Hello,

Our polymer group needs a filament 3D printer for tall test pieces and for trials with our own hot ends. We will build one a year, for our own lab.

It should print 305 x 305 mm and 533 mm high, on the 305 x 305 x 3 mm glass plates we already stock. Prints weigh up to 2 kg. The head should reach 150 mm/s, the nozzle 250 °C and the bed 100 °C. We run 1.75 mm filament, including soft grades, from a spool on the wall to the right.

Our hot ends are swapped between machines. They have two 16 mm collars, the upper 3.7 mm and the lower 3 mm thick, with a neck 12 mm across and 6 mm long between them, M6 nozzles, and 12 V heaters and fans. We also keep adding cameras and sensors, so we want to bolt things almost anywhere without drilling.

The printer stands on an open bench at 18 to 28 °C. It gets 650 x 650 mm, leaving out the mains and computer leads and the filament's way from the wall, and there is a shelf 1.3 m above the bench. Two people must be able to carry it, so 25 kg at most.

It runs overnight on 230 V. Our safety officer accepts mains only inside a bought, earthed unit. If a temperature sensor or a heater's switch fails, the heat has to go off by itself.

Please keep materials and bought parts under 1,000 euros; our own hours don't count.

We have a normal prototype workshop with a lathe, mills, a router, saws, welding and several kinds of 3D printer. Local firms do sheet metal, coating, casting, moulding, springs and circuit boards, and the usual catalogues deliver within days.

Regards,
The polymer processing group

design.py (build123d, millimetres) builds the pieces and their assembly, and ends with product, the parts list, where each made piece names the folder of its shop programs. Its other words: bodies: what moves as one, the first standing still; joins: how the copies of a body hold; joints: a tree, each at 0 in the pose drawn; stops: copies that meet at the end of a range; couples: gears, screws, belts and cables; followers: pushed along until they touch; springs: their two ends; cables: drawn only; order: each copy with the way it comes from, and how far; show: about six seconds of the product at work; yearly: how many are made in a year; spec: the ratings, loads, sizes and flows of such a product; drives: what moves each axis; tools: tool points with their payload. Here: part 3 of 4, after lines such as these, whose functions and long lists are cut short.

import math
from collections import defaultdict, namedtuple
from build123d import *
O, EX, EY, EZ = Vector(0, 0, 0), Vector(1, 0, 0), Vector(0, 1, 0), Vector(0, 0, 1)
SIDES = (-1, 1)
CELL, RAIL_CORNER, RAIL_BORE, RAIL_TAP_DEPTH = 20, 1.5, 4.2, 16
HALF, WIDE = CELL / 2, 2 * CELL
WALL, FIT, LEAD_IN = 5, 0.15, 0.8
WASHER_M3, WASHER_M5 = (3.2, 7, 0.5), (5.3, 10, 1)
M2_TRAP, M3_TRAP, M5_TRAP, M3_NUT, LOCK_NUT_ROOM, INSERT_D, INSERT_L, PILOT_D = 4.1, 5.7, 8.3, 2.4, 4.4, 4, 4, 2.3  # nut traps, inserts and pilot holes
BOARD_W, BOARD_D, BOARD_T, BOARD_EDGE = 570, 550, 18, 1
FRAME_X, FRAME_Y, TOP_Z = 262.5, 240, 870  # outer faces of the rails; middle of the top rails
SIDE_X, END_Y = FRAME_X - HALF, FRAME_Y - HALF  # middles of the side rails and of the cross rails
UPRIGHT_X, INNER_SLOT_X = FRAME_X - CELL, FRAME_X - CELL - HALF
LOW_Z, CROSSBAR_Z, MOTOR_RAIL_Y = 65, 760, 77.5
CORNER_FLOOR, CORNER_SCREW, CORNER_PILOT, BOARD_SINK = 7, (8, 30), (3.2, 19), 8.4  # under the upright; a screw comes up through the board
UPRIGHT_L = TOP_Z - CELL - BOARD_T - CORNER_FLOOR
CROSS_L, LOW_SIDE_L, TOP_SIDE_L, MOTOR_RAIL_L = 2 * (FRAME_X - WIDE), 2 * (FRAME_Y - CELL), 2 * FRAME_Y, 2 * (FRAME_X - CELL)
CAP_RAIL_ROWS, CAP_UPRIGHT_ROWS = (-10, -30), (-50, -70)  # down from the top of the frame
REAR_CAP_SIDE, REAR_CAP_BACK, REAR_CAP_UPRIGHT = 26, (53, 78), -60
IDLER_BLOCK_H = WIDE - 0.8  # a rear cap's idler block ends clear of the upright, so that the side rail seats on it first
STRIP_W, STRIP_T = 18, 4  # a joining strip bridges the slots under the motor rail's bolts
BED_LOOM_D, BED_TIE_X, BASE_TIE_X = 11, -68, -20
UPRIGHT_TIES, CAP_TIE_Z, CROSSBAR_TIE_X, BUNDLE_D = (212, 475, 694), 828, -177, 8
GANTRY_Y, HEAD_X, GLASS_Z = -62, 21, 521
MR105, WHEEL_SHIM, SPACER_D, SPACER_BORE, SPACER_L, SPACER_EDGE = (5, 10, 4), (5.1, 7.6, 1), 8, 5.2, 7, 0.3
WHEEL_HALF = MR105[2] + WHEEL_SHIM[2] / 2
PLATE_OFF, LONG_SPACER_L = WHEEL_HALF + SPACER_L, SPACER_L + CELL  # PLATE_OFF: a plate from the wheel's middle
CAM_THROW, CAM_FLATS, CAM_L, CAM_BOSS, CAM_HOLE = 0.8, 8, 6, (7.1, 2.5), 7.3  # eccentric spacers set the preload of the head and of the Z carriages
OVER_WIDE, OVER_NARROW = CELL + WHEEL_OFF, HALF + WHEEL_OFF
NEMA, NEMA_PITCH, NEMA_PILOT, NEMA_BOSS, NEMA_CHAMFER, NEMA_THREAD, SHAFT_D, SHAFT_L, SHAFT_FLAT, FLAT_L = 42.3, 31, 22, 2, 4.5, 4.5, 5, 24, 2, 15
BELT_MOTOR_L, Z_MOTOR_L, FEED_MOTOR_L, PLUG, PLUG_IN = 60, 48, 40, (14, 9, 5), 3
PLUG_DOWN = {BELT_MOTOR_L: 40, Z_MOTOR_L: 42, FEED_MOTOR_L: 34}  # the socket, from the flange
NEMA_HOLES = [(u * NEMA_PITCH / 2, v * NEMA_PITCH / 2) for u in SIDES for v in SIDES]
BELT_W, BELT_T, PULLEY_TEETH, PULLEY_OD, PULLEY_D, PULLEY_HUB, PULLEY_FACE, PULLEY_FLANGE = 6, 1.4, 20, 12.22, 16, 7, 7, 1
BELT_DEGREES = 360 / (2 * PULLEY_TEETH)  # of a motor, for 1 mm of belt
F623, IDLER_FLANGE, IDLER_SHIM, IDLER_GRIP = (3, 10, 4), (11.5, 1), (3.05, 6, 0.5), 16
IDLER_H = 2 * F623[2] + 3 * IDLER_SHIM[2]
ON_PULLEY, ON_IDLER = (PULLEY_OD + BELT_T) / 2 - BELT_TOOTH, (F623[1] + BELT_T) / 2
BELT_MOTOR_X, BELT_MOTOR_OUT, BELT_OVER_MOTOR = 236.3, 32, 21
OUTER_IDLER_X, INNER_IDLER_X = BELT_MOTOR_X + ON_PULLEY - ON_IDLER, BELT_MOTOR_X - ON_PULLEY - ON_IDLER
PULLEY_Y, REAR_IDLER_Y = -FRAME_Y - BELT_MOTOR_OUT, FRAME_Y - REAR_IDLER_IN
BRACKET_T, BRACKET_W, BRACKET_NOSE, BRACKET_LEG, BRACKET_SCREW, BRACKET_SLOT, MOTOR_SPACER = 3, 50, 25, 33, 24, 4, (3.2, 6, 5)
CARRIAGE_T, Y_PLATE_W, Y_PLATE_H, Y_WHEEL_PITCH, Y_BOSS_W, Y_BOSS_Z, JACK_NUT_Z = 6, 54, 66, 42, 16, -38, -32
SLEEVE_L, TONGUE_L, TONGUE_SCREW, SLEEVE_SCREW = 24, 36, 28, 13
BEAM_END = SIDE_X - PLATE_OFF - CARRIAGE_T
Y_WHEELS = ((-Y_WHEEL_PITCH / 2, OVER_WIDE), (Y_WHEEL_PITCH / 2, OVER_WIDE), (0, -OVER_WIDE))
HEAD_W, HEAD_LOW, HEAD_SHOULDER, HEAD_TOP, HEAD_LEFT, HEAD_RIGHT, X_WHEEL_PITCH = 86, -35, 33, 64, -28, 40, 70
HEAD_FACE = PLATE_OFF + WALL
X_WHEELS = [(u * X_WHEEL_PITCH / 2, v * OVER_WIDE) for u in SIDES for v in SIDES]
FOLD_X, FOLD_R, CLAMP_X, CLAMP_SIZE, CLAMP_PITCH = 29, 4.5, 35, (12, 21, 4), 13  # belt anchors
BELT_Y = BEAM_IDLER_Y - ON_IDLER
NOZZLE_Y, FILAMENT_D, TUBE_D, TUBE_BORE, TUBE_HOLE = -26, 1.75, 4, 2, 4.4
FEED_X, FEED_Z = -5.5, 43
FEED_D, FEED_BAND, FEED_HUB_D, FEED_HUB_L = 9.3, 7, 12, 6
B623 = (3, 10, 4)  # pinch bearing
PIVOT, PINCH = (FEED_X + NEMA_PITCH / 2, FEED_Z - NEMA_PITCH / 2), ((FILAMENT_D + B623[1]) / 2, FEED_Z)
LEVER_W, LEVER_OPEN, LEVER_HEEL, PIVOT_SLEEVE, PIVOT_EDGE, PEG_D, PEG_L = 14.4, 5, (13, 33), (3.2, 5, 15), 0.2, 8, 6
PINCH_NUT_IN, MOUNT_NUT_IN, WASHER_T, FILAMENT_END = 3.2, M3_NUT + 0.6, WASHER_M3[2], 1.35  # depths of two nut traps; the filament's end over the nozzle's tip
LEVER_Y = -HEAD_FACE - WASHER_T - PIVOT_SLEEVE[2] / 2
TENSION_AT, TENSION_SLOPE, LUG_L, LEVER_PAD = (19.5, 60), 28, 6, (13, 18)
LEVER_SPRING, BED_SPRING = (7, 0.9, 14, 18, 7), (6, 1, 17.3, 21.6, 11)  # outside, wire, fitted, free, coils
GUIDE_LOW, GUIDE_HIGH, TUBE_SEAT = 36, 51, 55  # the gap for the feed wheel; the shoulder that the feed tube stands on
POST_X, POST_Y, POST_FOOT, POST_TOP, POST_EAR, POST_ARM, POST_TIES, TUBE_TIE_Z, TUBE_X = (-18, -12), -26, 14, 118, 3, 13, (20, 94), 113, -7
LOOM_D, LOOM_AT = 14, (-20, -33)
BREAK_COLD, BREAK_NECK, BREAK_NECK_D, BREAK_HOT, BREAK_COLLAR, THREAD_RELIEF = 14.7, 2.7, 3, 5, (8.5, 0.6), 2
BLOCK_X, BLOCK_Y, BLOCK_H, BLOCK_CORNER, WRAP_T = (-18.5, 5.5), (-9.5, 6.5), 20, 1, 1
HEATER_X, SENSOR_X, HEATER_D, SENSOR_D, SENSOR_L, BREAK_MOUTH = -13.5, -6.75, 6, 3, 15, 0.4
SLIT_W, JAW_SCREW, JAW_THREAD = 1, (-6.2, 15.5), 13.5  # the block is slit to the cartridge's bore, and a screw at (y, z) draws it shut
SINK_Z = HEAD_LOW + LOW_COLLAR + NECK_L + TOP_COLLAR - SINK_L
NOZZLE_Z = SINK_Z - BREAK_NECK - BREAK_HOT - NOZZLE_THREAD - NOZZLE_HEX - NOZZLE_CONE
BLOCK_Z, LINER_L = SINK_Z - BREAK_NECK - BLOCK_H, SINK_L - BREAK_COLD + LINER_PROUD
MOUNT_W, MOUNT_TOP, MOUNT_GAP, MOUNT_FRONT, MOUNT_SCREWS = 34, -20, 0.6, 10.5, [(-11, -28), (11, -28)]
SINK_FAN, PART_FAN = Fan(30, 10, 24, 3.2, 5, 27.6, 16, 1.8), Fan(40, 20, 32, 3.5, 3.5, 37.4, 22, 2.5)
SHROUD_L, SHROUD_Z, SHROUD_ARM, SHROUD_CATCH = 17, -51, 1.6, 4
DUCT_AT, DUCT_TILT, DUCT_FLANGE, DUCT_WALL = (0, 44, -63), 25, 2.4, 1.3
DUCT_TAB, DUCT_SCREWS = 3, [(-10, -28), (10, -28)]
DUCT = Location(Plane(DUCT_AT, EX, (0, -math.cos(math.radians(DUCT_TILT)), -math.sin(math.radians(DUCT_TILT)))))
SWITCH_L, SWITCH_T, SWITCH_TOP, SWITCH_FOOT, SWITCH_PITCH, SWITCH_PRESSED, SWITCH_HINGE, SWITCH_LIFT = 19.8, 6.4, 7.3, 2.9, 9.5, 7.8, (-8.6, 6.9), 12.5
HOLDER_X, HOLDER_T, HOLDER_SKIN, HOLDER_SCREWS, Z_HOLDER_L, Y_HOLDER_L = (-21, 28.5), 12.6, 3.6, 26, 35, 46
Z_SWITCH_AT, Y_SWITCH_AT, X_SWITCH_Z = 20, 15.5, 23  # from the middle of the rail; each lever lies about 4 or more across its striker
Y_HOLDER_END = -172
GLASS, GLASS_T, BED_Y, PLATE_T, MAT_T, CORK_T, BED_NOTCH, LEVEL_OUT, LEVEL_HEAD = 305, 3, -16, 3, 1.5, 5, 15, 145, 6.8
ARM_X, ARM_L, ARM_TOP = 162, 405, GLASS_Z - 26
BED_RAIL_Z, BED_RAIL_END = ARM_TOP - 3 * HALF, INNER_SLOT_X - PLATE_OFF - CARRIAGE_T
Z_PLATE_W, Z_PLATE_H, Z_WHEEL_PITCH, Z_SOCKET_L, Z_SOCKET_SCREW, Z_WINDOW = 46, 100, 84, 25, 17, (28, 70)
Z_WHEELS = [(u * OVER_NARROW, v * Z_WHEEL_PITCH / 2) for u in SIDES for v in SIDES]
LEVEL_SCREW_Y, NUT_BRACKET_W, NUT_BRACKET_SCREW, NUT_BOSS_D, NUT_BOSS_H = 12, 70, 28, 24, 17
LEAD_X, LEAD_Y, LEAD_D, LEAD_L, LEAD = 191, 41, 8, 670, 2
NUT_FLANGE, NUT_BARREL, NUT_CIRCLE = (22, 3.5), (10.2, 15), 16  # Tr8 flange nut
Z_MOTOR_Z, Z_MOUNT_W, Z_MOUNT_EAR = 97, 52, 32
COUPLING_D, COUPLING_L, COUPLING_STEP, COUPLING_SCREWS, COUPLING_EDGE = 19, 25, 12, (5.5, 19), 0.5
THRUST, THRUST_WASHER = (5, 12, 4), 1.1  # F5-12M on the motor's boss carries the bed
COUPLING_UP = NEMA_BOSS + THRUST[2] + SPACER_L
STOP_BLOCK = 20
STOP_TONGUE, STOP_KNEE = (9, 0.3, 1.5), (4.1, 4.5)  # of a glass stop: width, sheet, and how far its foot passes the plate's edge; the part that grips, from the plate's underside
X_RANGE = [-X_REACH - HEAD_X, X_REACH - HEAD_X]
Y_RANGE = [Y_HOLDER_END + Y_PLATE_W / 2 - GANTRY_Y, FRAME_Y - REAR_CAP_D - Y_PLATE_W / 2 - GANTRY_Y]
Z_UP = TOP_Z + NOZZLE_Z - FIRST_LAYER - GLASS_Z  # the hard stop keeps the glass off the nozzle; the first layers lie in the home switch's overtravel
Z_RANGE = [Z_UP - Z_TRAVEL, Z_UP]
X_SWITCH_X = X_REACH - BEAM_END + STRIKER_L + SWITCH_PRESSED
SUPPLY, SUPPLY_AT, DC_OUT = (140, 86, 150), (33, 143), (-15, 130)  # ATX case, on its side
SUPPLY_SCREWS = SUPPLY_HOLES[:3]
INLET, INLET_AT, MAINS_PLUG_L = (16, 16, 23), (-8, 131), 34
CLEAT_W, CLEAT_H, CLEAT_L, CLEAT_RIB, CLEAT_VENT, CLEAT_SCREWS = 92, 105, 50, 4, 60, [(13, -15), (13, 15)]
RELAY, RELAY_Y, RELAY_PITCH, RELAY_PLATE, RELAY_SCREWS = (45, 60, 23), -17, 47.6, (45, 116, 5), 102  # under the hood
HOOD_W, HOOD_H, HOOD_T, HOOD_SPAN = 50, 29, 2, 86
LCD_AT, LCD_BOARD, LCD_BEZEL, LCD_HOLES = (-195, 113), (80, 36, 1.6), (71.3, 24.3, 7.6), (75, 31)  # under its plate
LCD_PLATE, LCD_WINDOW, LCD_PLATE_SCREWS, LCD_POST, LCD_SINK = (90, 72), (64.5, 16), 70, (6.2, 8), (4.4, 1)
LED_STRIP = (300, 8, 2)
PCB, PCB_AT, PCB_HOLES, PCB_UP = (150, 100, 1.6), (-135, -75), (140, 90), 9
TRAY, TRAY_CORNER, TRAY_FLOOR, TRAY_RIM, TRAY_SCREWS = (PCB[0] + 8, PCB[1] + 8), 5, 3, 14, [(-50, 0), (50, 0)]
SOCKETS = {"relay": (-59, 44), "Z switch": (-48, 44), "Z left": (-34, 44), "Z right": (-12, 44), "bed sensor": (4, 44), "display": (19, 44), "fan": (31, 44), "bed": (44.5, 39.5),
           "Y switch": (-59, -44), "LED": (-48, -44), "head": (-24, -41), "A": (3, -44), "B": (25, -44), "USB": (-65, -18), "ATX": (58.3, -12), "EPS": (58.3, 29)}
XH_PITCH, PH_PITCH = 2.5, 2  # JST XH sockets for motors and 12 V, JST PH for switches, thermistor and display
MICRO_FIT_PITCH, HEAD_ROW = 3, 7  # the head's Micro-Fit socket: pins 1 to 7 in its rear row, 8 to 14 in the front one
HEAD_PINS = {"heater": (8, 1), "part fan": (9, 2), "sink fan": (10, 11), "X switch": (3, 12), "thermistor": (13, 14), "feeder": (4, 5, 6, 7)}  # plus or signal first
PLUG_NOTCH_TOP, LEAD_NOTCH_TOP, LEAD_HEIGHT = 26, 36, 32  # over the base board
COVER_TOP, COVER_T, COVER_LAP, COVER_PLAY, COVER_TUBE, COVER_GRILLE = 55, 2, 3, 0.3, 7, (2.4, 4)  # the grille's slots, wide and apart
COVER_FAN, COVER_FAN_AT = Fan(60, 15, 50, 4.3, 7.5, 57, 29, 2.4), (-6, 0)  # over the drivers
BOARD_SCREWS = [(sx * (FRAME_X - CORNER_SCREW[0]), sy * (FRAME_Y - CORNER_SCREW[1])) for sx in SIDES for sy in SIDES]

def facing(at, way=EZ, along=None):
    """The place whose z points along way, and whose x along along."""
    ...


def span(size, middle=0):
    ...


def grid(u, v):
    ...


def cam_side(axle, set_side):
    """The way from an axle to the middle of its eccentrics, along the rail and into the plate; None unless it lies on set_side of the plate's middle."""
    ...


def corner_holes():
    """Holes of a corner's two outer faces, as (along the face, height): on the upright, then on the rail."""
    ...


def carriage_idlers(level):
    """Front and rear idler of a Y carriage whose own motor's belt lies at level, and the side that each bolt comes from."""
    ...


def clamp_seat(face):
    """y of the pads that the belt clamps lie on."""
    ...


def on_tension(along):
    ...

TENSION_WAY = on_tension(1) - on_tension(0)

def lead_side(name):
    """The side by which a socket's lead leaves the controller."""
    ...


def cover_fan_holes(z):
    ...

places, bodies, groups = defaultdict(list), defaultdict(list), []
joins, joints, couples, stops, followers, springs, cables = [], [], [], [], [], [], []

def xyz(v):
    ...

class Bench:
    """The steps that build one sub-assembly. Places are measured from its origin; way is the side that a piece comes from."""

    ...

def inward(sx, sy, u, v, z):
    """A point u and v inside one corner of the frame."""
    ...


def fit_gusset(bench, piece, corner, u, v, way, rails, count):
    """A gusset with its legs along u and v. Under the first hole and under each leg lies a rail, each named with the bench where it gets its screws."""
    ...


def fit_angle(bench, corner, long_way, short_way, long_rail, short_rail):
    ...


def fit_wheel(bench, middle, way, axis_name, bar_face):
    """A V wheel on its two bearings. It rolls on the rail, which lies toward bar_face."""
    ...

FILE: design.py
def fit_axles(bench, seats, way, bolts, first_spacer, axis_name, bar_faces, set_side=O):
    """Bolts through the first plate, whose inner face holds the seats; on each a spacer, a wheel and a spacer. On set_side the spacers are eccentrics with shims."""
    (piece, length), plate = first_spacer, WALL if axis_name == "X" else CARRIAGE_T
    for seat, bolt, bar_face in zip(seats, bolts, bar_faces):
        cam, beyond = cam_side(seat, set_side), seat + way * (length + 2 * WHEEL_HALF)
        if cam:
            bench.each("Washer M5", [seat - way * plate], -way)
        bench.each(bolt, [seat - way * (plate + WASHER_M5[2] * bool(cam))], -way, 70)
        if cam:
            bench.each("Eccentric", [seat], way, 65, cam)
            if length > SPACER_L:
                bench.each("Middle spacer", [seat + way * CAM_L], way, 65)
            bench.each("Wheel shim", [seat + way * (length - WHEEL_SHIM[2])], way, 65)
        else:
            bench.each(piece, [seat], way, 65)
        fit_wheel(bench, seat + way * (length + WHEEL_HALF), way, axis_name, bar_face)
        bench.each("Wheel shim" if cam else "Wheel spacer", [beyond], way, 30)
        if cam:
            bench.put("Eccentric", facing(beyond + way * SPACER_L, -way, cam), way, 30)


def fit_axle_nuts(bench, seats, way, along, set_side):
    """Lock nuts on the second plate, with a washer over each eccentric's hole."""
    bench.each("Washer M5", [p for p in seats if cam_side(p, set_side)], way, 15)
    bench.each("Lock nut M5", [Vector(p) + way * WASHER_M5[2] * bool(cam_side(p, set_side)) for p in seats], way, 15, along)


def fit_idler(bench, middle, way):
    """Two flanged bearings between three shims. They go into the fork on a 3 x 9 slave pin, which the bolt pushes out."""
    name = f"idler {len(places['Idler bearing outer ring']) // 2 + 1}"
    stack, shim = Bench(name, bench.body, bench.origin), IDLER_SHIM[2]
    stack.put("Shim", Pos(middle - EZ * shim / 2))
    for s in SIDES:
        stack.bearing("Idler bearing", facing(middle + EZ * s * shim / 2, EZ * s), EZ * s, 10, name)
        stack.each("Shim", [middle + EZ * s * (IDLER_H / 2 - shim)], EZ * s, 5)
    bench.take(stack, way, 40)
    bench.hinge(name, middle, EZ)


def fit_motor(bench, piece, length, face, way, socket, flat, rotor, side=None, travel=0):
    """A stepper with its socket and the flat of its shaft facing as given; gives case and shaft."""
    place = facing(face, way, way.cross(socket))
    pair = bench.fit([bench.new(piece, place), bench.new(piece + " shaft", facing(face, way, flat.cross(way)), rotor)], side, travel)
    plug = bench.put("Motor plug", place * Pos(0, PLUG_IN - NEMA / 2, -PLUG_DOWN[length]), socket, 10)
    joins.append([plug, pair[0], "press"])  # a friction latch
    bench.hinge(rotor, face, way)
    return pair


def fit_switch(bench, axis_name, place, way):
    """A microswitch; gives its lever, which the striker presses flat."""
    name = axis_name + " switch lever"
    lever = bench.fit([bench.new("Switch", place), bench.new("Switch lever", place, name)], way, 20)[1]
    bench.hinge(name, (place * Pos(*SWITCH_HINGE, SWITCH_T / 2)).position, -Plane(place).z_dir, range=[0, SWITCH_LIFT])
    return lever


def switch_holes(place, z):
    return [(place * Pos(s * SWITCH_PITCH / 2, 0, z)).position for s in SIDES]


def fit_holder(piece, axis_name, place, switch_at, bar):
    """A home switch in its holder, on the rail; gives holder and lever."""
    bench, out = Bench(piece.lower()), Plane(place).z_dir
    holder = bench.put(piece, place)
    seat = place * Location((switch_at, SWITCH_PRESSED, HOLDER_T - HOLDER_SKIN), (180, 0, 0))
    lever = fit_switch(bench, axis_name, seat, -out)
    bench.each("Screw M2x12", switch_holes(seat, -HOLDER_SKIN), out)
    bench.each("Nut M2", switch_holes(seat, SWITCH_T), -out, 10, Plane(place).x_dir)
    main.take(bench, out, 25)
    main.slot_screws(out, (bar, [(place * Pos(s * HALF, HOLDER_SCREWS)).position for s in SIDES]), late=True, travel=60)
    return holder, lever


def fit_fan(bench, piece, place, side=1):
    """It comes from the side of its inlet, or with side -1 from that of its outlet."""
    way, name = Plane(place).z_dir, piece.lower()
    bench.fit([bench.new(piece, place), bench.new(piece + " rotor", place, name)], way * side, 20)
    bench.hinge(name, place.position, way)


# The head's plain nuts, and all set screws but the heater block's, get a thread locker that spares plastics
main, rolling = Bench("printer"), []
board = main.put("Base board", Pos())

# The base: the lower rails slide into the corners, and the uprights stand in them
low_cross, low_side, uprights, corners = {}, {}, {}, {}
for sy in SIDES:
    end = Bench("front of the base" if sy < 0 else "rear of the base")
    low_cross[sy] = end.rail("Cross rail", CROSS_L, (0, sy * END_Y, LOW_Z), EX, EZ)
    for sx in SIDES:
        corners[sx, sy] = end.put("Lower corner" if sx == sy else "Lower corner mirrored", facing(inward(sx, sy, 0, 0, LOW_Z), EZ, EX * -sy), EX * sx, 80)
    main.take(end, EZ if sy < 0 else EY, 100)
    for sx in SIDES if sy < 0 else ():
        low_side[sx] = main.rail("Lower side rail", LOW_SIDE_L, (sx * SIDE_X, 0, LOW_Z), EY, EZ, EY, 80)
main.each("Board screw", [(x, y, BOARD_SINK / 2 - 4) for x, y in BOARD_SCREWS], -EZ, 40)
for sx, sy in corners:
    uprights[sx, sy] = main.rail("Upright", UPRIGHT_L, (sx * UPRIGHT_X, sy * END_Y, TOP_Z - CELL - UPRIGHT_L / 2), EZ, EX, EZ, 100)
    used = [[(u, LOW_Z + z) for u, z in row if abs(z) > HALF or k % 2] for k, row in enumerate(corner_holes())]  # the middle holes at the upright stay empty
    main.slot_screws(EY * sy, *[(bar, [inward(sx, sy, u, 0, z) for u, z in row]) for bar, row in zip((uprights[sx, sy], low_cross[sy]), used[:2])])
    main.slot_screws(EX * sx, *[(bar, [inward(sx, sy, 0, u, z) for u, z in row]) for bar, row in zip((uprights[sx, sy], low_side[sx]), used[2:])])

# The motor rail carries the bed; at each end two bolts go through the side rail into its tapped bores, so that it can't roll
motor_rail = main.rail("Motor rail", MOTOR_RAIL_L, (0, MOTOR_RAIL_Y, LOW_Z), EX, EZ, EZ, 50)
for sx in SIDES:
    main.each("Joining strip", [(sx * FRAME_X, MOTOR_RAIL_Y, LOW_Z)], EX * sx, along=EZ)
    main.each("Button screw M5x35", [(sx * (FRAME_X + STRIP_T), MOTOR_RAIL_Y, LOW_Z + s * HALF) for s in SIDES], EX * sx, 40)
brace = Bench("front crossbar with its gussets")
crossbar = brace.rail("Cross rail", CROSS_L, (0, -END_Y, CROSSBAR_Z), EX, EZ)
main.take(brace, -EY, 40)
for sx in SIDES:
    stand = (main, uprights[sx, -1])
    fit_gusset(brace, "Front gusset", Vector(sx * UPRIGHT_X, -FRAME_Y, CROSSBAR_Z), EX * -sx, -EZ, -EY, (stand, (brace, crossbar), stand), 4)

# Supply, controller, relay and display go in while the base is open
supply_at = Vector(*SUPPLY_AT, BOARD_T)
supply = main.put("Power supply", Pos(supply_at), EZ, 100)
cleat_at = supply_at + EX * SUPPLY[0] / 2
main.put("Supply cleat", Pos(cleat_at), EX, 20)
main.each("Supply screw", [cleat_at + Vector(WALL, y, z) for y, z in SUPPLY_SCREWS], EX)
main.each("Wood screw", [cleat_at + Vector(x, y, WALL) for x, y in CLEAT_SCREWS], EZ)
inlet = cleat_at + Vector(0, *INLET_AT)
joins.append([main.put("Mains plug", facing(inlet, EZ, -EX), EX, 25), supply, "press"])  # its contacts grip the pins
tray_at = Vector(*PCB_AT, BOARD_T)
tray = main.put("Controller tray", Pos(tray_at), EZ, 60)
main.each("Wood screw", [tray_at + Vector(x, y, TRAY_FLOOR) for x, y in TRAY_SCREWS], EZ)
posts = [tray_at + Vector(x, y, PCB_UP) for x, y in grid(*PCB_HOLES)]
joins += [[name, tray, "press"] for name in main.each("Insert M3", posts, EZ, 8)]  # knurled and melted in
main.put("Controller board", Pos(tray_at + EZ * PCB_UP), EZ, 30)
cover, fan_z = Bench("controller cover with its fan", origin=tray_at), COVER_TOP - COVER_T - COVER_FAN.depth
cover.put("Controller cover", Pos())
fit_fan(cover, "Controller fan", Pos(*COVER_FAN_AT, fan_z), -1)
cover.each("Screw M3x25", cover_fan_holes(COVER_TOP), EZ, 30)
cover.each("Washer M3", cover_fan_holes(fan_z), -EZ)
cover.each("Lock nut M3", cover_fan_holes(fan_z - WASHER_T), -EZ, 12, EX)
main.take(cover, EZ, 50)
main.each("Screw M3x50", [p + EZ * (COVER_TOP - PCB_UP) for p in posts], EZ, 55)
switcher = Bench("bed relay", origin=(-SIDE_X, RELAY_Y, LOW_Z + CELL + RELAY_PLATE[2]))
switcher.put("Relay plate", Pos(0, 0, -RELAY_PLATE[2]))
switcher.put("Bed relay", Pos(), EZ, 20)
switcher.each("Button screw M4x8", [(0, s * RELAY_PITCH / 2, 3) for s in SIDES], EZ, 30)
switcher.put("Relay hood", Pos(), EZ, 30)
main.take(switcher, EZ, 30)
main.slot_screws(EZ, (low_side[-1], [(-SIDE_X, RELAY_Y + s * RELAY_SCREWS / 2, LOW_Z + CELL) for s in SIDES]), piece="Screw M5x12", grip=RELAY_PLATE[2] + HOOD_T)
panel = Bench("display in its plate", origin=(*LCD_AT, LOW_Z + CELL))
panel.put("Display plate", Pos())
panel.put("Display", Pos(0, 0, -LCD_POST[1]), -EZ, 20)
panel.each("Screw M2x16", [(x, y, WALL - LCD_SINK[1]) for x, y in grid(*LCD_HOLES)], EZ)
panel.each("Nut M2", [(x, y, -LCD_POST[1] - LCD_BOARD[2]) for x, y in grid(*LCD_HOLES)], -EZ, 10, EX)
main.take(panel, EZ, 30)
main.slot_screws(EZ, (motor_rail, [(LCD_AT[0] + s * LCD_PLATE_SCREWS / 2, MOTOR_RAIL_Y, LOW_Z + CELL) for s in SIDES]))

# Z motors, each with its thrust bearing and coupling, and the blocks that end the bed's way down
z_motors, z_stops = {}, {}
for sx, hand in zip(SIDES, ("left", "right")):
    drive, rotor = Bench(f"{hand} Z drive", origin=(sx * LEAD_X, LEAD_Y, Z_MOTOR_Z)), f"{hand} lead screw"
    drive.put("Z motor mount", Pos())
    z_motors[sx] = fit_motor(drive, "Z motor", Z_MOTOR_L, O, EZ, -EY, -EY, rotor, -EZ, 60)
    drive.each("Screw M3x8", [(x, y, WALL - 1) for x, y in NEMA_HOLES], EZ)
    drive.fit([drive.new("Thrust bearing seat", Pos(0, 0, NEMA_BOSS)), drive.new("Thrust bearing race", Pos(0, 0, NEMA_BOSS), rotor)], EZ, 30)
    drive.put("Wheel spacer", Pos(0, 0, NEMA_BOSS + THRUST[2]), EZ, 25, rotor)
    drive.put("Coupling", facing(EZ * COUPLING_UP, EZ, -EX), EZ, 20, rotor)
    drive.put("Set screw M4x5", facing((0, -SHAFT_FLAT - 5, COUPLING_UP + COUPLING_SCREWS[0]), -EY), -EY, 12, rotor)
    main.take(drive, EZ, 70)
    main.slot_screws(-EY, (motor_rail, [(sx * LEAD_X + x, MOTOR_RAIL_Y - HALF, LOW_Z + z) for x, z in grid(2 * Z_MOUNT_EAR, CELL)]))
    seat = Vector(sx * FRAME_X, END_Y, BED_RAIL_Z + Z_RANGE[0] - (Z_PLATE_H + STOP_BLOCK) / 2)
    z_stops[sx] = main.put("Z stop", facing(seat, EX * sx, EY), EX * sx, 20)
    main.slot_screws(EX * sx, (uprights[sx, 1], [seat]))

# The bed's frame with its carriages is lowered over the rear uprights
bed, z_carriages, z_plates, lead_nuts = Bench("bed frame", "bed"), {}, {}, {}
bed_rail = bed.rail("Bed crossbar", 2 * BED_RAIL_END, (0, END_Y, BED_RAIL_Z), EX, EZ)

for sx, hand in zip(SIDES, ("left", "right")):
    out, back = EX * sx, END_Y - HALF
    arm = bed.rail("Bed arm", ARM_L, (sx * ARM_X, back - ARM_L / 2, ARM_TOP - CELL), EY, EZ, -EY, 30)
    fit_gusset(bed, "Bed gusset", Vector(sx * (ARM_X + HALF), FRAME_Y, ARM_TOP), -out, -EY, EZ, [(bed, bar) for bar in (bed_rail, bed_rail, arm)], 5)
    fit_angle(bed, Vector(sx * ARM_X, back, ARM_TOP - WIDE), -EY, -EZ, arm, bed_rail)
    for y in span(2 * LEVEL_OUT, BED_Y):
        edge = Vector(sx * (ARM_X - HALF), y, ARM_TOP)
        bed.put("Levelling bracket", facing(edge, EZ, -out), -out, 20)
        bed.slot_screws(-out, (arm, [edge + Vector(0, -sx * LEVEL_SCREW_Y, z) for z in CAP_RAIL_ROWS]))
    edge, boss = Vector(sx * (ARM_X + HALF), LEAD_Y, ARM_TOP), Vector(sx * LEAD_X, LEAD_Y, ARM_TOP - NUT_BOSS_H - NUT_FLANGE[1])
    bed.put("Nut bracket", facing(edge, EZ, out), out, 20)
    bed.slot_screws(out, (arm, [edge + Vector(0, s * NUT_BRACKET_SCREW, z) for s in SIDES for z in CAP_RAIL_ROWS]))
    lead_nuts[sx] = bed.put("Lead nut", Pos(boss), -EZ, 40)
    bed.each("Tapping screw", [boss + EY * s * NUT_CIRCLE / 2 for s in SIDES], -EZ)
    carriage = Bench(f"{hand} Z carriage", "bed", (sx * BED_RAIL_END, END_Y, BED_RAIL_Z))
    outer = out * (CARRIAGE_T + 2 * PLATE_OFF + CELL)
    z_plates[sx] = carriage.put("Z outer plate", facing(outer, EZ * sx, out))
    fit_axles(carriage, [outer + Vector(0, y, z) for y, z in Z_WHEELS], -out, ["Axle M5x65"] * 4, ("Long spacer", LONG_SPACER_L), "Z", [(uprights[sx, 1], EY * -y) for y, _ in Z_WHEELS], EY)
    z_carriages[sx] = carriage.put("Z carriage", facing(O, EZ * sx, out), -out, 20)
    fit_axle_nuts(carriage, [(0, y, z) for y, z in Z_WHEELS], -out, EY, EY)
    bed.take(carriage, out, 30)
    socket = carriage.origin - out * Z_SOCKET_SCREW
    for s in SIDES:
        bed.slot_screws(EY * s, (bed_rail, [socket + Vector(0, s * HALF, k * CELL) for k in (-1, 0, 1)]))
        bed.slot_screws(EZ * s, (bed_rail, [socket + EZ * s * 3 * HALF]))
main.take(bed, EZ, 460)
lead_screws = {}
for sx, hand in zip(SIDES, ("left", "right")):
    foot, rotor = Vector(sx * LEAD_X, LEAD_Y, Z_MOTOR_Z + COUPLING_UP), f"{hand} lead screw"
    lead_screws[sx] = main.put("Lead screw", Pos(foot + EZ * COUPLING_STEP), EZ, 400, rotor)
    main.put("Set screw M4x5", facing(foot + Vector(0, -LEAD_D / 2 - 5, COUPLING_SCREWS[1]), -EY), -EY, 12, rotor)
    couples.append({"follows": rotor, "drive": "Z", "ratio": -360 / LEAD, "between": [lead_screws[sx], lead_nuts[sx]], "unit": True})
    main.fit(uprights[sx, 1].late, EZ, 100)

# The heated plate floats on four sprung screws. It is levelled at their lock nuts, with a 5.5 nut driver from below
stack = Bench("heated plate", "bed", (0, BED_Y, GLASS_Z - GLASS_T - PLATE_T))
level_screws = [Vector(x, y, 0) for x, y in grid(2 * LEVEL_OUT, 2 * LEVEL_OUT)]
bed_plate = stack.put("Bed plate", Pos())
mat = stack.put("Heater mat", Pos(0, 0, -MAT_T), -EZ, 10)
cork = stack.put("Cork sheet", Pos(0, 0, -MAT_T - CORK_T), -EZ, 10)
joins += [[mat, bed_plate, "glue"], [cork, mat, "glue"]]  # the mat by its own adhesive, the cork by RTV silicone
stack.each("Levelling screw", [p + EZ * PLATE_T for p in level_screws], EZ, 45)
stack.fit([stack.new("Glass stop", facing(p, EZ, (EX * p.X if p.X == p.Y else EY * p.Y).normalized())) for p in level_screws], -EZ, 40)
nut_seats = [p - EZ * STOP_TONGUE[1] for p in level_screws]
stack.each("Nut M3", nut_seats, -EZ, 40, EX)
for name, p in zip(stack.each("Bed spring", [p - EZ * M3_NUT for p in nut_seats], -EZ, 40), nut_seats):
    springs.append({"copy": name, "from": ["bed", xyz(stack.origin + p - EZ * M3_NUT)], "to": ["bed", xyz(stack.origin + p - EZ * (M3_NUT + BED_SPRING[2]))]})
main.take(stack, EZ, 30)
table = Bench("glass", "bed", (0, BED_Y, 0))
table.steps = main.steps
table.each("Washer M3", [p + EZ * (ARM_TOP - WALL) for p in level_screws], -EZ, 60)
table.each("Lock nut M3", [p + EZ * (ARM_TOP - WALL - WASHER_T) for p in level_screws], -EZ, 60, EX)
glass = table.put("Glass", Pos(0, 0, GLASS_Z - GLASS_T), EZ, 20)
joins.append([glass, bed_plate, "rests"])  # between the stops, whose tongues press on its edges

# The hot end
BEAM_AT = Vector(0, GANTRY_Y, TOP_Z)
HEAD_AT = BEAM_AT + EX * HEAD_X
hot = Bench("hot end", "head", HEAD_AT + EY * NOZZLE_Y)
hot_block = hot.put("Heater block", Pos(0, 0, BLOCK_Z))
nozzle = hot.put("Nozzle", Pos(0, 0, NOZZLE_Z), -EZ, 20)
hot.put("Heat break", Pos(0, 0, SINK_Z - BREAK_NECK - BREAK_HOT), EZ, 10)
heater = hot.put("Heater cartridge", Pos(HEATER_X, 0, BLOCK_Z), EZ, 25)
hot.each("Screw M3x12", [(BLOCK_X[0], JAW_SCREW[0], BLOCK_Z + JAW_SCREW[1])], -EX)
hot.put("Thermistor", facing((SENSOR_X, BLOCK_Y[0], BLOCK_Z + BLOCK_H / 2), EY), -EY, 20)
hot.each("Set screw M3x4", [(SENSOR_X, 0, BLOCK_Z + (BLOCK_H - SENSOR_D) / 2 - 4)], -EZ, 12)
wrap = hot.new("Block wrap", Pos(0, 0, BLOCK_Z))
hot.steps.append({"put": [wrap], "in_place": "wound"})
joins += [[heater, hot_block, "clamp"], [wrap, hot_block, "glue"]]  # the tape by its own adhesive
sink = hot.put("Heat sink", Pos(0, 0, SINK_Z), EZ, 20)
hot.put("Liner", Pos(0, 0, SINK_Z + BREAK_COLD), EZ, 35)

# The head: hot end and feeder on the front plate, wheels, rear plate, part cooler
head, front = Bench("head", "head", HEAD_AT), -HEAD_FACE
front_plate = head.put("Head front plate", Pos())
head.take(hot, -EY, 25)
head.put("Hot end clamp", Pos(), -EY, 15)
head.fit([head.new("Nut M3", facing((x, -PLATE_OFF - MOUNT_NUT_IN, z), EY, EX)) for x, z in MOUNT_SCREWS], EY, 10)
head.each("Screw M3x25", [(x, NOZZLE_Y - MOUNT_FRONT, z) for x, z in MOUNT_SCREWS], -EY, 30)
feed_axis = Vector(FEED_X, -PLATE_OFF, FEED_Z)
feeder = fit_motor(head, "Feeder motor", FEED_MOTOR_L, feed_axis, -EY, EZ, EZ, "E", EY, 30)
joins.append([head.put("Motor heat sink", facing(feed_axis + EY * FEED_MOTOR_L, EY, EX), EY, 10), feeder[0], "glue"])
head.each("Screw M3x8", [(PIVOT[0], front, FEED_Z + NEMA_PITCH / 2)], -EY)
rocker, pinch, lever_front = Bench("feeder lever", "lever", HEAD_AT), Vector(PINCH[0], NOZZLE_Y, PINCH[1]), LEVER_Y - LEVER_W / 2
lever = rocker.put("Feeder lever", Pos())
pinch_rings = rocker.bearing("Pinch bearing", facing(pinch - EY * B623[2] / 2, EY), -EX, 15, "pinch roller")
rocker.fit([rocker.new("Shim", facing(pinch + EY * s * B623[2] / 2, EY * s)) for s in SIDES], -EX, 15)
rocker.each("Nut M3", [(PINCH[0], LEVER_Y + LEVER_W / 2 - PINCH_NUT_IN, PINCH[1])], EY, 10, EX)
rocker.each("Screw M3x14", [(PINCH[0], lever_front, PINCH[1])], -EY)
rocker.hinge("pinch roller", pinch, EY)
pivot = Vector(PIVOT[0], front - WASHER_T, PIVOT[1])
head.each("Washer M3", [pivot + EY * WASHER_T], -EY)
head.take(rocker, -EY, 25)
head.each("Pivot sleeve", [pivot], -EY)
head.each("Washer M3", [pivot - EY * PIVOT_SLEEVE[2]], -EY)
head.each("Screw M3x25", [pivot - EY * (PIVOT_SLEEVE[2] + WASHER_T)], -EY, 30)
head.hinge("lever", pivot, EY, range=[0, LEVER_OPEN])
head.put("Nut M3", facing(on_tension(LUG_L), TENSION_WAY, EY), -EY, 15)
head.each("Tension screw", [on_tension(0)], -TENSION_WAY, 42)
spring_end = LEVER_PAD[1] + LEVER_SPRING[2]
springs.append({"copy": head.each("Lever spring", [on_tension(LEVER_PAD[1])], TENSION_WAY, 25)[0],
                "from": ["lever", xyz(HEAD_AT + on_tension(LEVER_PAD[1]))], "to": ["head", xyz(HEAD_AT + on_tension(spring_end))]})
head.each("Washer M3", [on_tension(spring_end)], TENSION_WAY)
head.each("Wing nut", [on_tension(spring_end + WASHER_T)], TENSION_WAY, 10, EY.cross(TENSION_WAY))
post = head.put("Loom post", Pos(), -EY, 25)
head.each("Screw M3x12", [(FEED_X - NEMA_PITCH / 2, front - POST_EAR, FEED_Z + s * NEMA_PITCH / 2) for s in SIDES], -EY)
head.put("Feed wheel", facing(feed_axis - EY * SHAFT_L, EY, -EX), -EY, 20, "E")
head.put("Set screw M3x4", Pos(feed_axis + Vector(0, FEED_HUB_L / 2 - SHAFT_L, SHAFT_FLAT + 4)), EZ, 20, "E")
axles = [Vector(x, -PLATE_OFF, z) for x, z in X_WHEELS]
fit_axles(head, axles, EY, ["Axle M5x40" if p.X > 0 < p.Z else "Axle M5x45" for p in axles], ("Wheel spacer", SPACER_L), "X", [(None, EZ * -p.Z) for p in axles], -EZ)
rear_plate = head.put("Head rear plate", Pos(), EY, 35)
holder = Bench("X switch holder with its switch", "head", HEAD_AT)
holder.put("X switch holder", Pos())
seat = facing((X_SWITCH_X, HEAD_FACE + WALL, X_SWITCH_Z), EY, -EZ)
x_lever = fit_switch(holder, "X", seat, EY)
holder.each("Nut M2", switch_holes(seat, 2 - WALL), -EY, 10, EX)
holder.each("Screw M2x12", switch_holes(seat, SWITCH_T), EY)
head.take(holder, EY, 20)
fit_axle_nuts(head, [(p.X, HEAD_FACE + WALL * (p.X < 0 < p.Z), p.Z) for p in axles], EY, EX, -EZ)
for face, plate in zip(SIDES, (front_plate, rear_plate)):
    seats = [(s * CLAMP_X, clamp_seat(face), s * face * HALF + t * CLAMP_PITCH / 2) for s in SIDES for t in SIDES] + [(x, HEAD_FACE, z) for x, z in DUCT_SCREWS if face > 0]
    joins += [[name, plate, "press"] for name in head.each("Insert M3", seats, EY * face, 8)]  # knurled and melted in
blower, blow = Bench("part cooler", "head", HEAD_AT), Plane(DUCT).z_dir
blower.put("Part duct", DUCT)
fit_fan(blower, "Part fan", DUCT * Rot(180, 0, 0))
fan_holes = [(DUCT * Pos(x, y)).position for x, y in grid(PART_FAN.pitch, PART_FAN.pitch)]
for p in fan_holes:
    blower.put("Lock nut M3", facing(p + blow * DUCT_FLANGE, blow, EX), EX * math.copysign(1, p.X), 20)
blower.each("Screw M3x30", [p - blow * PART_FAN.depth for p in fan_holes], -blow, 35)
head.take(blower, EY, 60)
head.each("Screw M3x8", [(x, HEAD_FACE + DUCT_TAB, z) for x, z in DUCT_SCREWS], EY, 12)

# The gantry: the head runs on to the beam, the carriages go on its ends, and the side rails run through them
gantry, y_carriages, y_plates, top_side = Bench("gantry", "gantry"), {}, {}, {}
beam = gantry.rail("Beam", 2 * BEAM_END, BEAM_AT, EX, EZ)
gantry.take(head, EX, 290)
beam_ends = {sx: beam._replace(late=[]) for sx in SIDES}
for sx, hand in zip(SIDES, ("left", "right")):
    out, level = EX * sx, -sx * HALF
    gantry.fit(beam_ends[sx].late, out, 40)
    inner = Bench(f"{hand} idler block", "gantry", BEAM_AT + out * BEAM_END)
    y_carriages[sx] = inner.put(f"Y carriage {hand}", Pos())
    for (at, bolt_side), way in zip(carriage_idlers(level), (-EY, out)):
        at = Vector(sx * at.X, at.Y, at.Z)
        fit_idler(inner, at, way)
        inner.put("Lock nut M3", facing(at - EZ * bolt_side * IDLER_GRIP / 2, EZ * -bolt_side, way), way, 15)
        inner.each("Screw M3x20", [at + EZ * bolt_side * IDLER_GRIP / 2], EZ * bolt_side, 60)
    carriage, outer = Bench(f"{hand} Y carriage", "gantry", inner.origin), out * (CARRIAGE_T + 2 * PLATE_OFF)
    y_plates[sx] = carriage.put("Y outer plate", facing(outer, EZ, out))
    jacks = [(carriage, outer + out * CARRIAGE_T / 2), (inner, out * CARRIAGE_T / 2)]
    for bench, middle in jacks:
        bench.put("Nut M3", facing(middle + EZ * (JACK_NUT_Z - M3_NUT), EZ, EX), out, 10)
    fit_axles(carriage, [outer + Vector(0, y, z) for y, z in Y_WHEELS], -out, ["Axle M5x45"] * 3, ("Wheel spacer", SPACER_L), "Y", [(sx, EZ * -z) for _, z in Y_WHEELS])
    carriage.take(inner, -out, 20)
    for y, z in Y_WHEELS:
        carriage.steps.append({"put": [carriage.new("Lock nut M5", facing((0, y, z), -out, EY if y else EZ))], "path": [xyz(out * -10.5), xyz((0, y, 0) if y else EZ * -15)]})
    carriage.each("Screw M3x12", [middle - EZ * (OVER_WIDE + 2.5 + 12) for _, middle in jacks], -EZ)
    gantry.take(carriage, out, 45)
    for s in SIDES:
        gantry.slot_screws(EZ * s, (beam_ends[sx], [inner.origin - out * TONGUE_SCREW + EZ * s * CELL]), late=True)
        gantry.slot_screws(EY * s, (beam, [inner.origin + Vector(-sx * SLEEVE_SCREW, s * HALF, s * level)]))
top = Bench("top frame")
top.take(gantry)
top_ends = {}
for sx in SIDES:
    top_side[sx] = top.rail("Top side rail", TOP_SIDE_L, (sx * SIDE_X, 0, TOP_Z), EY, EZ, EY, 340)
    for sy in SIDES:
        top_ends[sx, sy] = top_side[sx]._replace(late=[])
        top.fit(top_ends[sx, sy].late, EY * sy, 60)

# The caps square the top frame on the bench, and then lead it down over the uprights; the rear ones carry the idlers, and the belt motors hang by the front ones
back = Bench("rear rail with its caps")
rear_rail = back.rail("Cross rail", CROSS_L, (0, END_Y, TOP_Z), EX, EZ)
front_caps, rear_caps, belt_motors, CAP_Z = {}, {}, {}, TOP_Z + CELL
for sx, hand in zip(SIDES, ("left", "right")):
    cap = Bench(f"{hand} rear cap with its idlers")
    rear_caps[sx] = cap.put(f"Rear cap {hand}", facing(inward(sx, 1, 0, 0, CAP_Z), EZ, -EX))
    pin = Vector(sx * OUTER_IDLER_X, REAR_IDLER_Y, CAP_Z)
    for z in CAP_RAIL_ROWS:
        fit_idler(cap, pin + EZ * z, -EY)
    cap.each("Screw M3x50", [pin + EZ * (WALL - 2)], EZ, 55)
    cap.each("Lock nut M3", [pin - EZ * IDLER_BLOCK_H], -EZ, 12, EX)
    back.take(cap, EZ, 90)
    back.slot_screws(EZ, (rear_rail, [inward(sx, 1, u, HALF, CAP_Z) for u in REAR_CAP_BACK]))
    back.slot_screws(EY, (rear_rail, [inward(sx, 1, u, 0, CAP_Z + z) for u, z in zip(REAR_CAP_BACK, CAP_RAIL_ROWS[::-1])]))
top.take(back, EY, 60)
for sx, hand in zip(SIDES, ("left", "right")):
    out = EX * sx
    top.each("Screw M5x16", [inward(sx, 1, HALF, -WALL, CAP_Z + z) for z in CAP_RAIL_ROWS], EY)
    top.slot_screws(out, (top_ends[sx, 1], [inward(sx, 1, 0, REAR_CAP_SIDE, CAP_Z + z) for z in CAP_RAIL_ROWS]), late=True)
    top.slot_screws(EZ, (top_ends[sx, 1], [inward(sx, 1, HALF, REAR_CAP_SIDE, CAP_Z)]), late=True)
    front_caps[sx] = top.put(f"Front cap {hand}", Pos(inward(sx, -1, 0, 0, CAP_Z)), EZ, 90)
    top.each("Button screw M5x16", [inward(sx, -1, HALF, -WALL, CAP_Z + z) for z in CAP_RAIL_ROWS[:1 + (sx > 0)]], -EY)
    top.slot_screws(out, (top_ends[sx, -1], [inward(sx, -1, 0, HALF, CAP_Z + z) for z in CAP_RAIL_ROWS]), piece="Button screw M5x10", late=True)
    top.slot_screws(EZ, (top_ends[sx, -1], [inward(sx, -1, HALF, HALF, CAP_Z)]), piece="Button screw M5x10", late=True)
main.take(top, EZ, 140)
for sx, hand, belt in zip(SIDES, ("left", "right"), "AB"):
    out = EX * sx
    main.slot_screws(out, (uprights[sx, -1], [inward(sx, -1, 0, HALF, CAP_Z + z) for z in CAP_UPRIGHT_ROWS]), piece="Button screw M5x10")
    main.slot_screws(out, (uprights[sx, 1], [inward(sx, 1, 0, HALF, CAP_Z + z) for z in CAP_UPRIGHT_ROWS]))
    main.slot_screws(EY, (uprights[sx, 1], [inward(sx, 1, u, 0, CAP_Z + REAR_CAP_UPRIGHT) for u in (HALF, CELL + HALF)]), late=True)
    face = Vector(sx * BELT_MOTOR_X, PULLEY_Y, TOP_Z - sx * HALF - BELT_OVER_MOTOR)
    shelf = face + EZ * MOTOR_SPACER[2]
    main.put("Motor bracket", Pos(shelf), -EY, 20)
    main.slot_screws(-EY, (uprights[sx, -1], [(sx * x, -FRAME_Y, shelf.Z - BRACKET_SCREW) for x in (INNER_SLOT_X, SIDE_X)]), piece="Screw M5x8", grip=BRACKET_T)
    motor = Bench(f"{hand} belt motor", origin=face)
    belt_motors[belt] = fit_motor(motor, "Belt motor", BELT_MOTOR_L, O, EZ, -out, -EY, belt)
    motor.each("Motor spacer", [(x, y, 0) for x, y in NEMA_HOLES], EZ)
    main.take(motor, -EZ, 30)
    main.each("Screw M3x12", [shelf + Vector(x, y, BRACKET_T) for x, y in NEMA_HOLES], EZ)
    hub = face + EZ * (BELT_OVER_MOTOR - PULLEY_HUB - PULLEY_FLANGE - PULLEY_FACE / 2)
    main.put("Pulley", facing(hub, EZ, -EX), EZ, 20, belt)
    for way, radius in ((-EY, SHAFT_FLAT), (-EX, SHAFT_D / 2)):
        main.put("Set screw M3x4", facing(hub + EZ * PULLEY_HUB / 2 + way * (radius + 4), way), way, 10, belt)

# The belts are threaded, their ends clamped to the head and cut off, and the motors slid forward to 13 N; then the heat sink's fan, home switches and filament
for s in SIDES:
    main.steps.append({"put": [main.new("Belt", facing(EZ * (TOP_Z - s * HALF), EZ * s, EX * s))], "in_place": "threaded"})
on_head = Bench("threading", "head", HEAD_AT)
on_head.steps = main.steps
for face in SIDES:
    for s in SIDES:
        pad = Vector(s * CLAMP_X, clamp_seat(face), s * face * HALF)
        on_head.put("Belt clamp", facing(pad + EY * CLAMP_SIZE[2] * (face > 0), -EY, EX), EY * face, 10)
        on_head.each("Screw M3x8", [pad + Vector(0, face * CLAMP_SIZE[2], t * CLAMP_PITCH / 2) for t in SIDES], EY * face, 40)
shroud = on_head.put("Sink shroud", Pos(0, NOZZLE_Y, SHROUD_Z), EX, 25)
joins.append([shroud, sink, "snap"])
fit_fan(on_head, "Sink fan", facing((SHROUD_L, NOZZLE_Y, SHROUD_Z), EX, EY))
on_head.each("Tapping screw", [(SHROUD_L + SINK_FAN.depth, NOZZLE_Y + y, SHROUD_Z + z) for y, z in grid(SINK_FAN.pitch, SINK_FAN.pitch)], EX)
y_holder, y_lever = fit_holder("Y switch holder", "Y", facing((-FRAME_X, Y_HOLDER_END, TOP_Z), -EX, -EZ), Y_SWITCH_AT, top_ends[-1, -1])
z_holder, z_lever = fit_holder("Z switch holder", "Z", facing((-UPRIGHT_X, END_Y - HALF, BED_RAIL_Z + Z_PLATE_H / 2 + Z_UP), -EY, EX), Z_SWITCH_AT, uprights[-1, 1])
filament = on_head.put("Filament", Pos(0, NOZZLE_Y, NOZZLE_Z + FILAMENT_END), EZ, 150)
joins.append([filament, nozzle, "rests"])

# Light and cable ties
joins.append([main.put("LED strip", facing((0, HALF - END_Y, CROSSBAR_Z), EY, EX), EY, 10), crossbar.copy, "glue"])
for z in UPRIGHT_TIES:
    main.tie("Upright tie", Pos(-UPRIGHT_X, -END_Y, z), uprights[-1, -1].copy)
main.tie("Cap tie", Pos(-UPRIGHT_X, -END_Y, CAP_TIE_Z), front_caps[-1])
main.tie("Crossbar tie", facing((CROSSBAR_TIE_X, -END_Y, CROSSBAR_Z), -EX, EZ), crossbar.copy)
main.tie("Base tie", facing((BASE_TIE_X, END_Y, LOW_Z), -EX, EZ), low_cross[1].copy)
table.tie("Bed tie", facing((BED_TIE_X, END_Y - BED_Y, BED_RAIL_Z), -EX, EZ), bed_rail.copy)
for z in POST_TIES:
    on_head.tie("Loom tie", Pos(0, 0, z), post)
on_head.tie("Tube tie", Pos(0, 0, TUBE_TIE_Z), post)

# Axes. Motor A turns by 9 (X + Y) degrees and motor B by 9 (X - Y), through their toothed belts: each has a couple to either axis, and the two add up
SLIDES = {"Y": ("frame", "gantry", BEAM_AT, EY, Y_RANGE), "X": ("gantry", "head", HEAD_AT, EX, X_RANGE), "Z": ("frame", "bed", Vector(0, END_Y, BED_RAIL_Z), EZ, Z_RANGE)}
joints[:0] = [{"name": name, "type": "slide", "on": on, "moves": moves, "at": xyz(at), "axis": xyz(axis), "range": [round(v, 2) for v in reach]} for name, (on, moves, at, axis, reach) in SLIDES.items()]
couples[:0] = [{"follows": motor, "drive": axis, "ratio": sign * BELT_DEGREES, "cable": True} for motor, axis, sign in (("A", "Y", 1), ("A", "X", 1), ("B", "X", 1), ("B", "Y", -1))]
for name, axis_name, wheel, way, (bar, toward) in rolling:
    bar = {"X": beam, "Y": top_side.get(bar) if axis_name == "Y" else None, "Z": bar}[axis_name]
    couples.append({"follows": name, "drive": axis_name, "between": [wheel, bar.copy], "friction": True})
for name, ends in {"X": ((front_plate, y_carriages[-1]), (front_plate, y_carriages[1])), "Y": ((y_plates[-1], y_holder), (y_plates[-1], rear_caps[-1])),
                   "Z": ((z_plates[-1], z_stops[-1]), (z_carriages[-1], z_holder))}.items():
    stops += [{"joint": name, "at": round(at, 2), "between": list(pair)} for at, pair in zip(SLIDES[name][4], ends)]
# The lever's range is that with filament in; without, it closes to LEVER_SHUT on its upper peg
stops += [{"joint": "lever", "at": 0, "between": [pinch_rings[1], filament]}, {"joint": "lever", "at": LEVER_OPEN, "between": [lever, front_plate]}]
for name, pair in {"X": [x_lever, y_carriages[-1]], "Y": [y_lever, y_plates[-1]], "Z": [z_lever, z_carriages[-1]]}.items():
    followers.append({"joint": name + " switch lever", "between": pair, "toward": -1})


def steps_of(bench):
    return [step for step in bench.steps if step["put"]]


# ---------------------------------------------------------------- belts and cables

RED, DARK, YELLOW, LIGHT = "#c0201e plastic", "black rubber", "#d8c040 plastic", "white plastic"
BED_WIRE_D = 4  # 4 mm2
RELAY_ELBOW = Vector(0, 3 * BED_WIRE_D, -3)  # from a load terminal: its lead leaves by the pocket's open end, and turns sideways under the hood


def cable(d, finish, *legs, radius=60):
    """Legs are (body, point, point, ...). Corners are rounded to the radius, or to one each, as far as there is room; with radius 0 it hangs through the points."""
    marks = [(leg[0], Vector(p)) for leg in legs for p in leg[1:]]
    ways = [(b[1] - a[1]).normalized() for a, b in zip(marks, marks[1:])]
    radii = radius if isinstance(radius, list) else [radius] * len(marks)
    through = [(*marks[0], ways[0])]
    room = [(b[1] - a[1]).length / (1 if k in (0, len(ways) - 1) else 2) for k, (a, b) in enumerate(zip(marks, marks[1:]))]
    for k, ((body, p), before, after, r) in enumerate(zip(marks[1:], ways, ways[1:], radii)):
        back = min(r * math.tan(math.radians(before.get_angle(after)) / 2), *room[k:k + 2])
        through += [(body, p - before * back, before), (body, p + after * back, after)] if back else [(body, p, (before + after).normalized())]
    through.append((*marks[-1], ways[-1]))
    cables.append({"d": d, "finish": finish, "through": [[body, xyz(p), xyz(way)] for k, (body, p, way) in enumerate(through) if not k or (p - through[k - 1][1]).length > 0.01]})
    return cables[-1]["through"]


def at_head(*points):
    return ("head", *[HEAD_AT + Vector(p) for p in points])


def socket(name, x=0.0, y=0.0, out=24):
    """The last three points of a lead that comes in by its notch in the cover and down to a standing socket."""
    end, side = tray_at + Vector(SOCKETS[name][0] + x, SOCKETS[name][1] + y, PCB_UP + PCB[2] + 1), lead_side(name)
    top = Vector(end.X, end.Y, BOARD_T + LEAD_HEIGHT - y * side.Y)
    return top + side * out, top, end


def head_pin(number):
    """A pin of the head's socket, from the socket's middle."""
    row, place = divmod(number - 1, HEAD_ROW)
    return Vector(place - (HEAD_ROW - 1) / 2, 0.5 - row) * MICRO_FIT_PITCH


def edge_plug(name, out, aside=0.0):
    """The last two points of a lead that ends in a lying socket."""
    side = lead_side(name)
    mouth = tray_at + Vector(side.X * PCB[0] / 2 or SOCKETS[name][0], side.Y * (PCB[1] / 2 + WALL) or SOCKETS[name][1], PCB_UP + PCB[2] + 5) + EZ.cross(side) * aside
    return mouth + side * out, mouth


def plug_mouth(length, face, way, side):
    """The first two points of a motor's lead."""
    mouth = Vector(face) - way * PLUG_DOWN[length] + side * (NEMA / 2 - PLUG_IN + PLUG[1])
    return mouth, mouth + side * 14


for s, belt in zip(SIDES, "AB"):
    cut_end, fold, folded = CLAMP_X + CLAMP_SIZE[0] / 2 + 3, FOLD_X - FOLD_R, BELT_Y + 2 * FOLD_R
    for k in range(4):
        z = -s * HALF + (k - 1.5) * BELT_W / 4
        for side, x, y, body in ((-1, s * (BELT_MOTOR_X - ON_PULLEY), PULLEY_Y, belt if k == 1 else "frame"), (1, -s * (BELT_MOTOR_X + ON_PULLEY), REAR_IDLER_Y, "frame")):
            cable(BELT_T, DARK, at_head(*[(-side * s * u, side * v, z) for u, v in ((cut_end, folded), (fold, folded), (fold, BELT_Y))]),
                  ("gantry", BEAM_AT + Vector(x, side * BELT_Y, z)), (body, (x, y, TOP_Z + z)), radius=[FOLD_R, FOLD_R, ON_IDLER])

# The feed tube comes from the spool on the wall
tube_y = GANTRY_Y + NOZZLE_Y
cable(TUBE_D, LIGHT, at_head(*[(x, NOZZLE_Y, z) for x, z in ((0, TUBE_SEAT), (0, HEAD_TOP), (0, HEAD_TOP + 4), (TUBE_X, POST_TOP - POST_ARM - 3), (TUBE_X, POST_TOP - POST_ARM), (TUBE_X, POST_TOP + 2))]),
      ("frame", *[(x, tube_y, z) for x, z in ((-5, 1068), (9, 1094), (40, 1100), (130, 1086), (228, 1078), (360, 1095), (457, 1126))]), radius=0)

# The head's wires run in a braid to the front left upright, and on under its ties to the controller. The braid is 760 long, 180 more than the
# far corner takes. An elastic loop on the shelf overhead, no part of the machine, holds the slack up; its points stand on the frame
BRAID = [(-9, -35, 1027), (6, 40, 1056), (-27, 60, 1088), (-79, 15, 1098), (-95, -35, 1075), (-135, -65, 1041), (-178, -100, 1006), (-222, -135, 971), (-263, -168, 937),
         (-288, -212, 865), (-278, -234, 808)]
up_the_post = [Vector(*LOOM_AT, z) for z in (POST_FOOT, POST_TIES[1] - 20, POST_TIES[1])] + [Vector(-34, -26, 122)]
cable(LOOM_D, DARK, at_head(*up_the_post), ("frame", *BRAID), radius=0)


def down_the_upright(across, proud, name, x=0.0, y=0.0):
    """From above the top tie to a pin of the controller; across and proud place the wire in the bundle."""
    line = Vector(across - UPRIGHT_X, HALF - END_Y + proud, 0)
    outside, top, end = socket(name, x, y, 44)
    return line + EZ * (UPRIGHT_TIES[-1] + 30), line + EZ * (UPRIGHT_TIES[0] - 30), (end.X - 14 + across, -185 + proud, 135), outside, top, end


fan_lead, fan_side = Vector(SHROUD_L + 5, NOZZLE_Y - SINK_FAN.side / 2, SHROUD_Z), (DUCT * Pos(-PART_FAN.side / 2, 0, -PART_FAN.depth / 2)).position
tag = Vector(X_SWITCH_X + SWITCH_FOOT + 6.4, HEAD_FACE + WALL + SWITCH_T / 2, X_SWITCH_Z)

head_wires = [(1.4, YELLOW, HEAD_PINS["X switch"][:1], [tag + EZ * 8, tag + Vector(1, 0, 19), (-44, 0, 47), (-43, -22, 34), (-33, -32, 2)]),
              (1.4, LIGHT, HEAD_PINS["X switch"][1:], [tag - EZ * 8, tag + Vector(0, 10, -5), tag + Vector(-1, 5, 21), (-46, 0, 48), (-46, -24, 32), (-35, -34, -1)])]
for pole, (s, colour) in enumerate(zip(SIDES, (RED, DARK))):
    heater_top, bead = Vector(HEATER_X, NOZZLE_Y + s * 1.3, BLOCK_Z + BLOCK_H), Vector(SENSOR_X + s * 0.6, NOZZLE_Y + BLOCK_Y[0], BLOCK_Z + BLOCK_H / 2)
    head_wires += [(1.8, RED, [HEAD_PINS["heater"][pole]], [heater_top, heater_top + EZ * 5, (-27 + s * 3, -38 + s, -42), (-21 + s * 3, -38, -10)]),
                   (1, DARK, [HEAD_PINS["thermistor"][pole]], [bead, bead - EY * 8, (-14 + s * 0.6, -46, -50), (-16 + s * 0.6, -41, -10)]),
                   (1.2, colour, [HEAD_PINS["sink fan"][pole]], [fan_lead + EZ * s, fan_lead + Vector(-1, -9, s), (2, -49, -44 + s), (-11, -43, -14 + s)]),
                   (1.2, colour, [HEAD_PINS["part fan"][pole]], [fan_side + EZ * s, fan_side + Vector(-9, 0, s), (-36, 30, -46 + s), (-35, -22, -45 + s), (-28, -33, -20 + s)])]
head_wires += [(3, DARK, HEAD_PINS["feeder"], [*plug_mouth(FEED_MOTOR_L, feed_axis, -EY, EZ), (-16, 4, 80), (-27, -16, 76)])]
for k, (d, colour, pins, tail) in enumerate(head_wires):
    end = sum(map(head_pin, pins), O) / len(pins)
    lay = Vector(2.4, 0, 0).rotate(Axis.Z, 360 * k / (len(head_wires) - 1)) if d < 3 else O
    inside = [p + lay for p in up_the_post[2 * (d == 3):]] + [Vector(p) + lay for p in BRAID]
    cable(d, colour, at_head(*tail, *inside[:-len(BRAID)]),
          ("frame", *inside[-len(BRAID):], *[Vector(p) + lay for p in ((-275, -232, 780), (-268, -208, 756))], *down_the_upright(lay.X, 3.8 + lay.Y, "head", end.X, end.Y)),
          radius=[60] * (len(tail) - 1) + [0] * len(inside) + [60] * 7)

behind = HALF - END_Y + 2
left_face, right_face = (Vector(s * BELT_MOTOR_X, PULLEY_Y, TOP_Z - s * HALF - BELT_OVER_MOTOR) for s in SIDES)
cable(3, DARK, ("frame", *plug_mouth(BELT_MOTOR_L, left_face, EZ, EX), (-192, -250, 812), (-200, -212, 796), (-225, -213, 750), *down_the_upright(5.2, 1.6, "A")))
for k, colour in enumerate((LIGHT, RED, YELLOW, DARK)):
    u, v = grid(1.3, 1.3)[k]
    along = [Vector(p) + Vector(0, u, v) for p in (*plug_mouth(BELT_MOTOR_L, right_face, EZ, -EX), (190, -250, 803), (200, -214, 800), (200, -214, 769), (130, behind, 769), (-140, behind, 769),
                                                   (CROSSBAR_TIE_X, behind, 763), (-215, behind + 1, 756))]
    cable(1.2, colour, ("frame", *along, *down_the_upright(8.4 + v, 1.6 + u, "B", (k - 1.5) * XH_PITCH)))
for s, colour in zip(SIDES, (RED, DARK)):
    cable(1.4, colour, ("frame", (-LED_STRIP[0] / 2, behind - 1, CROSSBAR_Z + s * 2), (CROSSBAR_TIE_X, behind - 0.5, CROSSBAR_Z - 1 + s), (-215, behind + 5, 748 + s),
                        *down_the_upright(-4.6, 1.7 + s * 0.7, "LED", s * XH_PITCH / 2)))
    y_tag = Vector(-FRAME_X - 5.8, Y_HOLDER_END - SWITCH_PRESSED - SWITCH_FOOT - 5.5 + s * 0.8, TOP_Z - Y_SWITCH_AT + s * 8)
    cable(1.2, YELLOW if s < 0 else DARK, ("frame", y_tag, y_tag + Vector(2 * (s > 0), 0, -22 - s * 8), (-262, -205 + s, 815), (-256, -212 + s, 770), *down_the_upright(-6.4, 1.6 + s * 0.7, "Y switch", s * PH_PITCH / 2)))
    z_tag, slot = Vector(Z_SWITCH_AT - UPRIGHT_X + s * 8, END_Y - HALF - 5.8, BED_RAIL_Z + Z_PLATE_H / 2 + Z_UP + 16.2 + s * 0.7), Vector(s * 0.7 - SIDE_X, END_Y - HALF + 3.5, 0)
    cable(1.2, colour, ("frame", z_tag, z_tag + Vector(-5 - s * 4, 2, 0), (-246, END_Y - HALF - 2, z_tag.Z), slot + EZ * (z_tag.Z - 3), slot + EZ * (z_tag.Z - 25), slot + EZ * 150,
                        *[Vector(p) + EX * s * 0.7 for p in ((-245, 205, 122), (-222, 160, 116), (-205, 150, 22), (-183, 4, 22))], *socket("Z switch", s * PH_PITCH / 2)), radius=20)

# In the base
z_left, z_right = (plug_mouth(Z_MOTOR_L, (s * LEAD_X, LEAD_Y, Z_MOTOR_Z), EZ, -EY) for s in SIDES)
cable(3, DARK, ("frame", z_left[0], z_left[0] - EY * 10, *socket("Z left")))
cable(3, DARK, ("frame", *z_right, (160, -12, 20), (40, 34, 20), (-147, 34, 20), *socket("Z right")))
cable(3, DARK, ("frame", (LCD_AT[0] + 20, LCD_AT[1] + 5, 68.4), (LCD_AT[0] + 22, LCD_AT[1] + 5, 22), (-116, 22, 22), *socket("display")))
cable(4, LIGHT, ("frame", (-325, -330, 2), (-301, -283, 2), (-287, -262, 21), (-278, -225, 21), (-276, -125, 21), *edge_plug("USB", 45)))  # to the computer
dc_out, relay_top = supply_at + Vector(-SUPPLY[0] / 2 - 2, *DC_OUT), LOW_Z + CELL + RELAY_PLATE[2] + RELAY[2] - 1.5
for name, d, aside, x, bend, out in (("ATX", 12, -4, -78, (15, 12), 75), ("EPS", 8, 6, -92, (-20, 8), 40)):  # the supply's own sleeved leads, under the motor rail
    start, (outside, mouth) = dc_out + EY * aside, edge_plug(name, out)
    cable(d, DARK, ("frame", start, (x, start.Y, start.Z), *[(*at, mouth.Z) for at in ((x, start.Y), (x, 46), bend)], outside, mouth))
for s, colour in zip(SIDES, (RED, DARK)):
    terminal, end = Vector(-SIDE_X + s * 13, RELAY_Y - 23, relay_top), socket("fan", s * XH_PITCH / 2)[-1]
    cable(1.8, RED, ("frame", terminal, terminal + Vector(6, 0, 3.5), (-215, -40 + s * 2, relay_top + 3), (-194 + s * XH_PITCH, -7, 95), *socket("relay", s * XH_PITCH)))
    start = tray_at + Vector(COVER_FAN_AT[0] + COVER_FAN.side / 2, 14 - s, fan_z + 3)
    cable(1.2, colour, ("frame", start, (end.X, start.Y, start.Z), (end.X, end.Y, start.Z), end))
terminal, (outside, mouth) = Vector(-SIDE_X + 13, RELAY_Y + 23, relay_top), edge_plug("bed", 26, 3.6)
elbow = terminal + RELAY_ELBOW
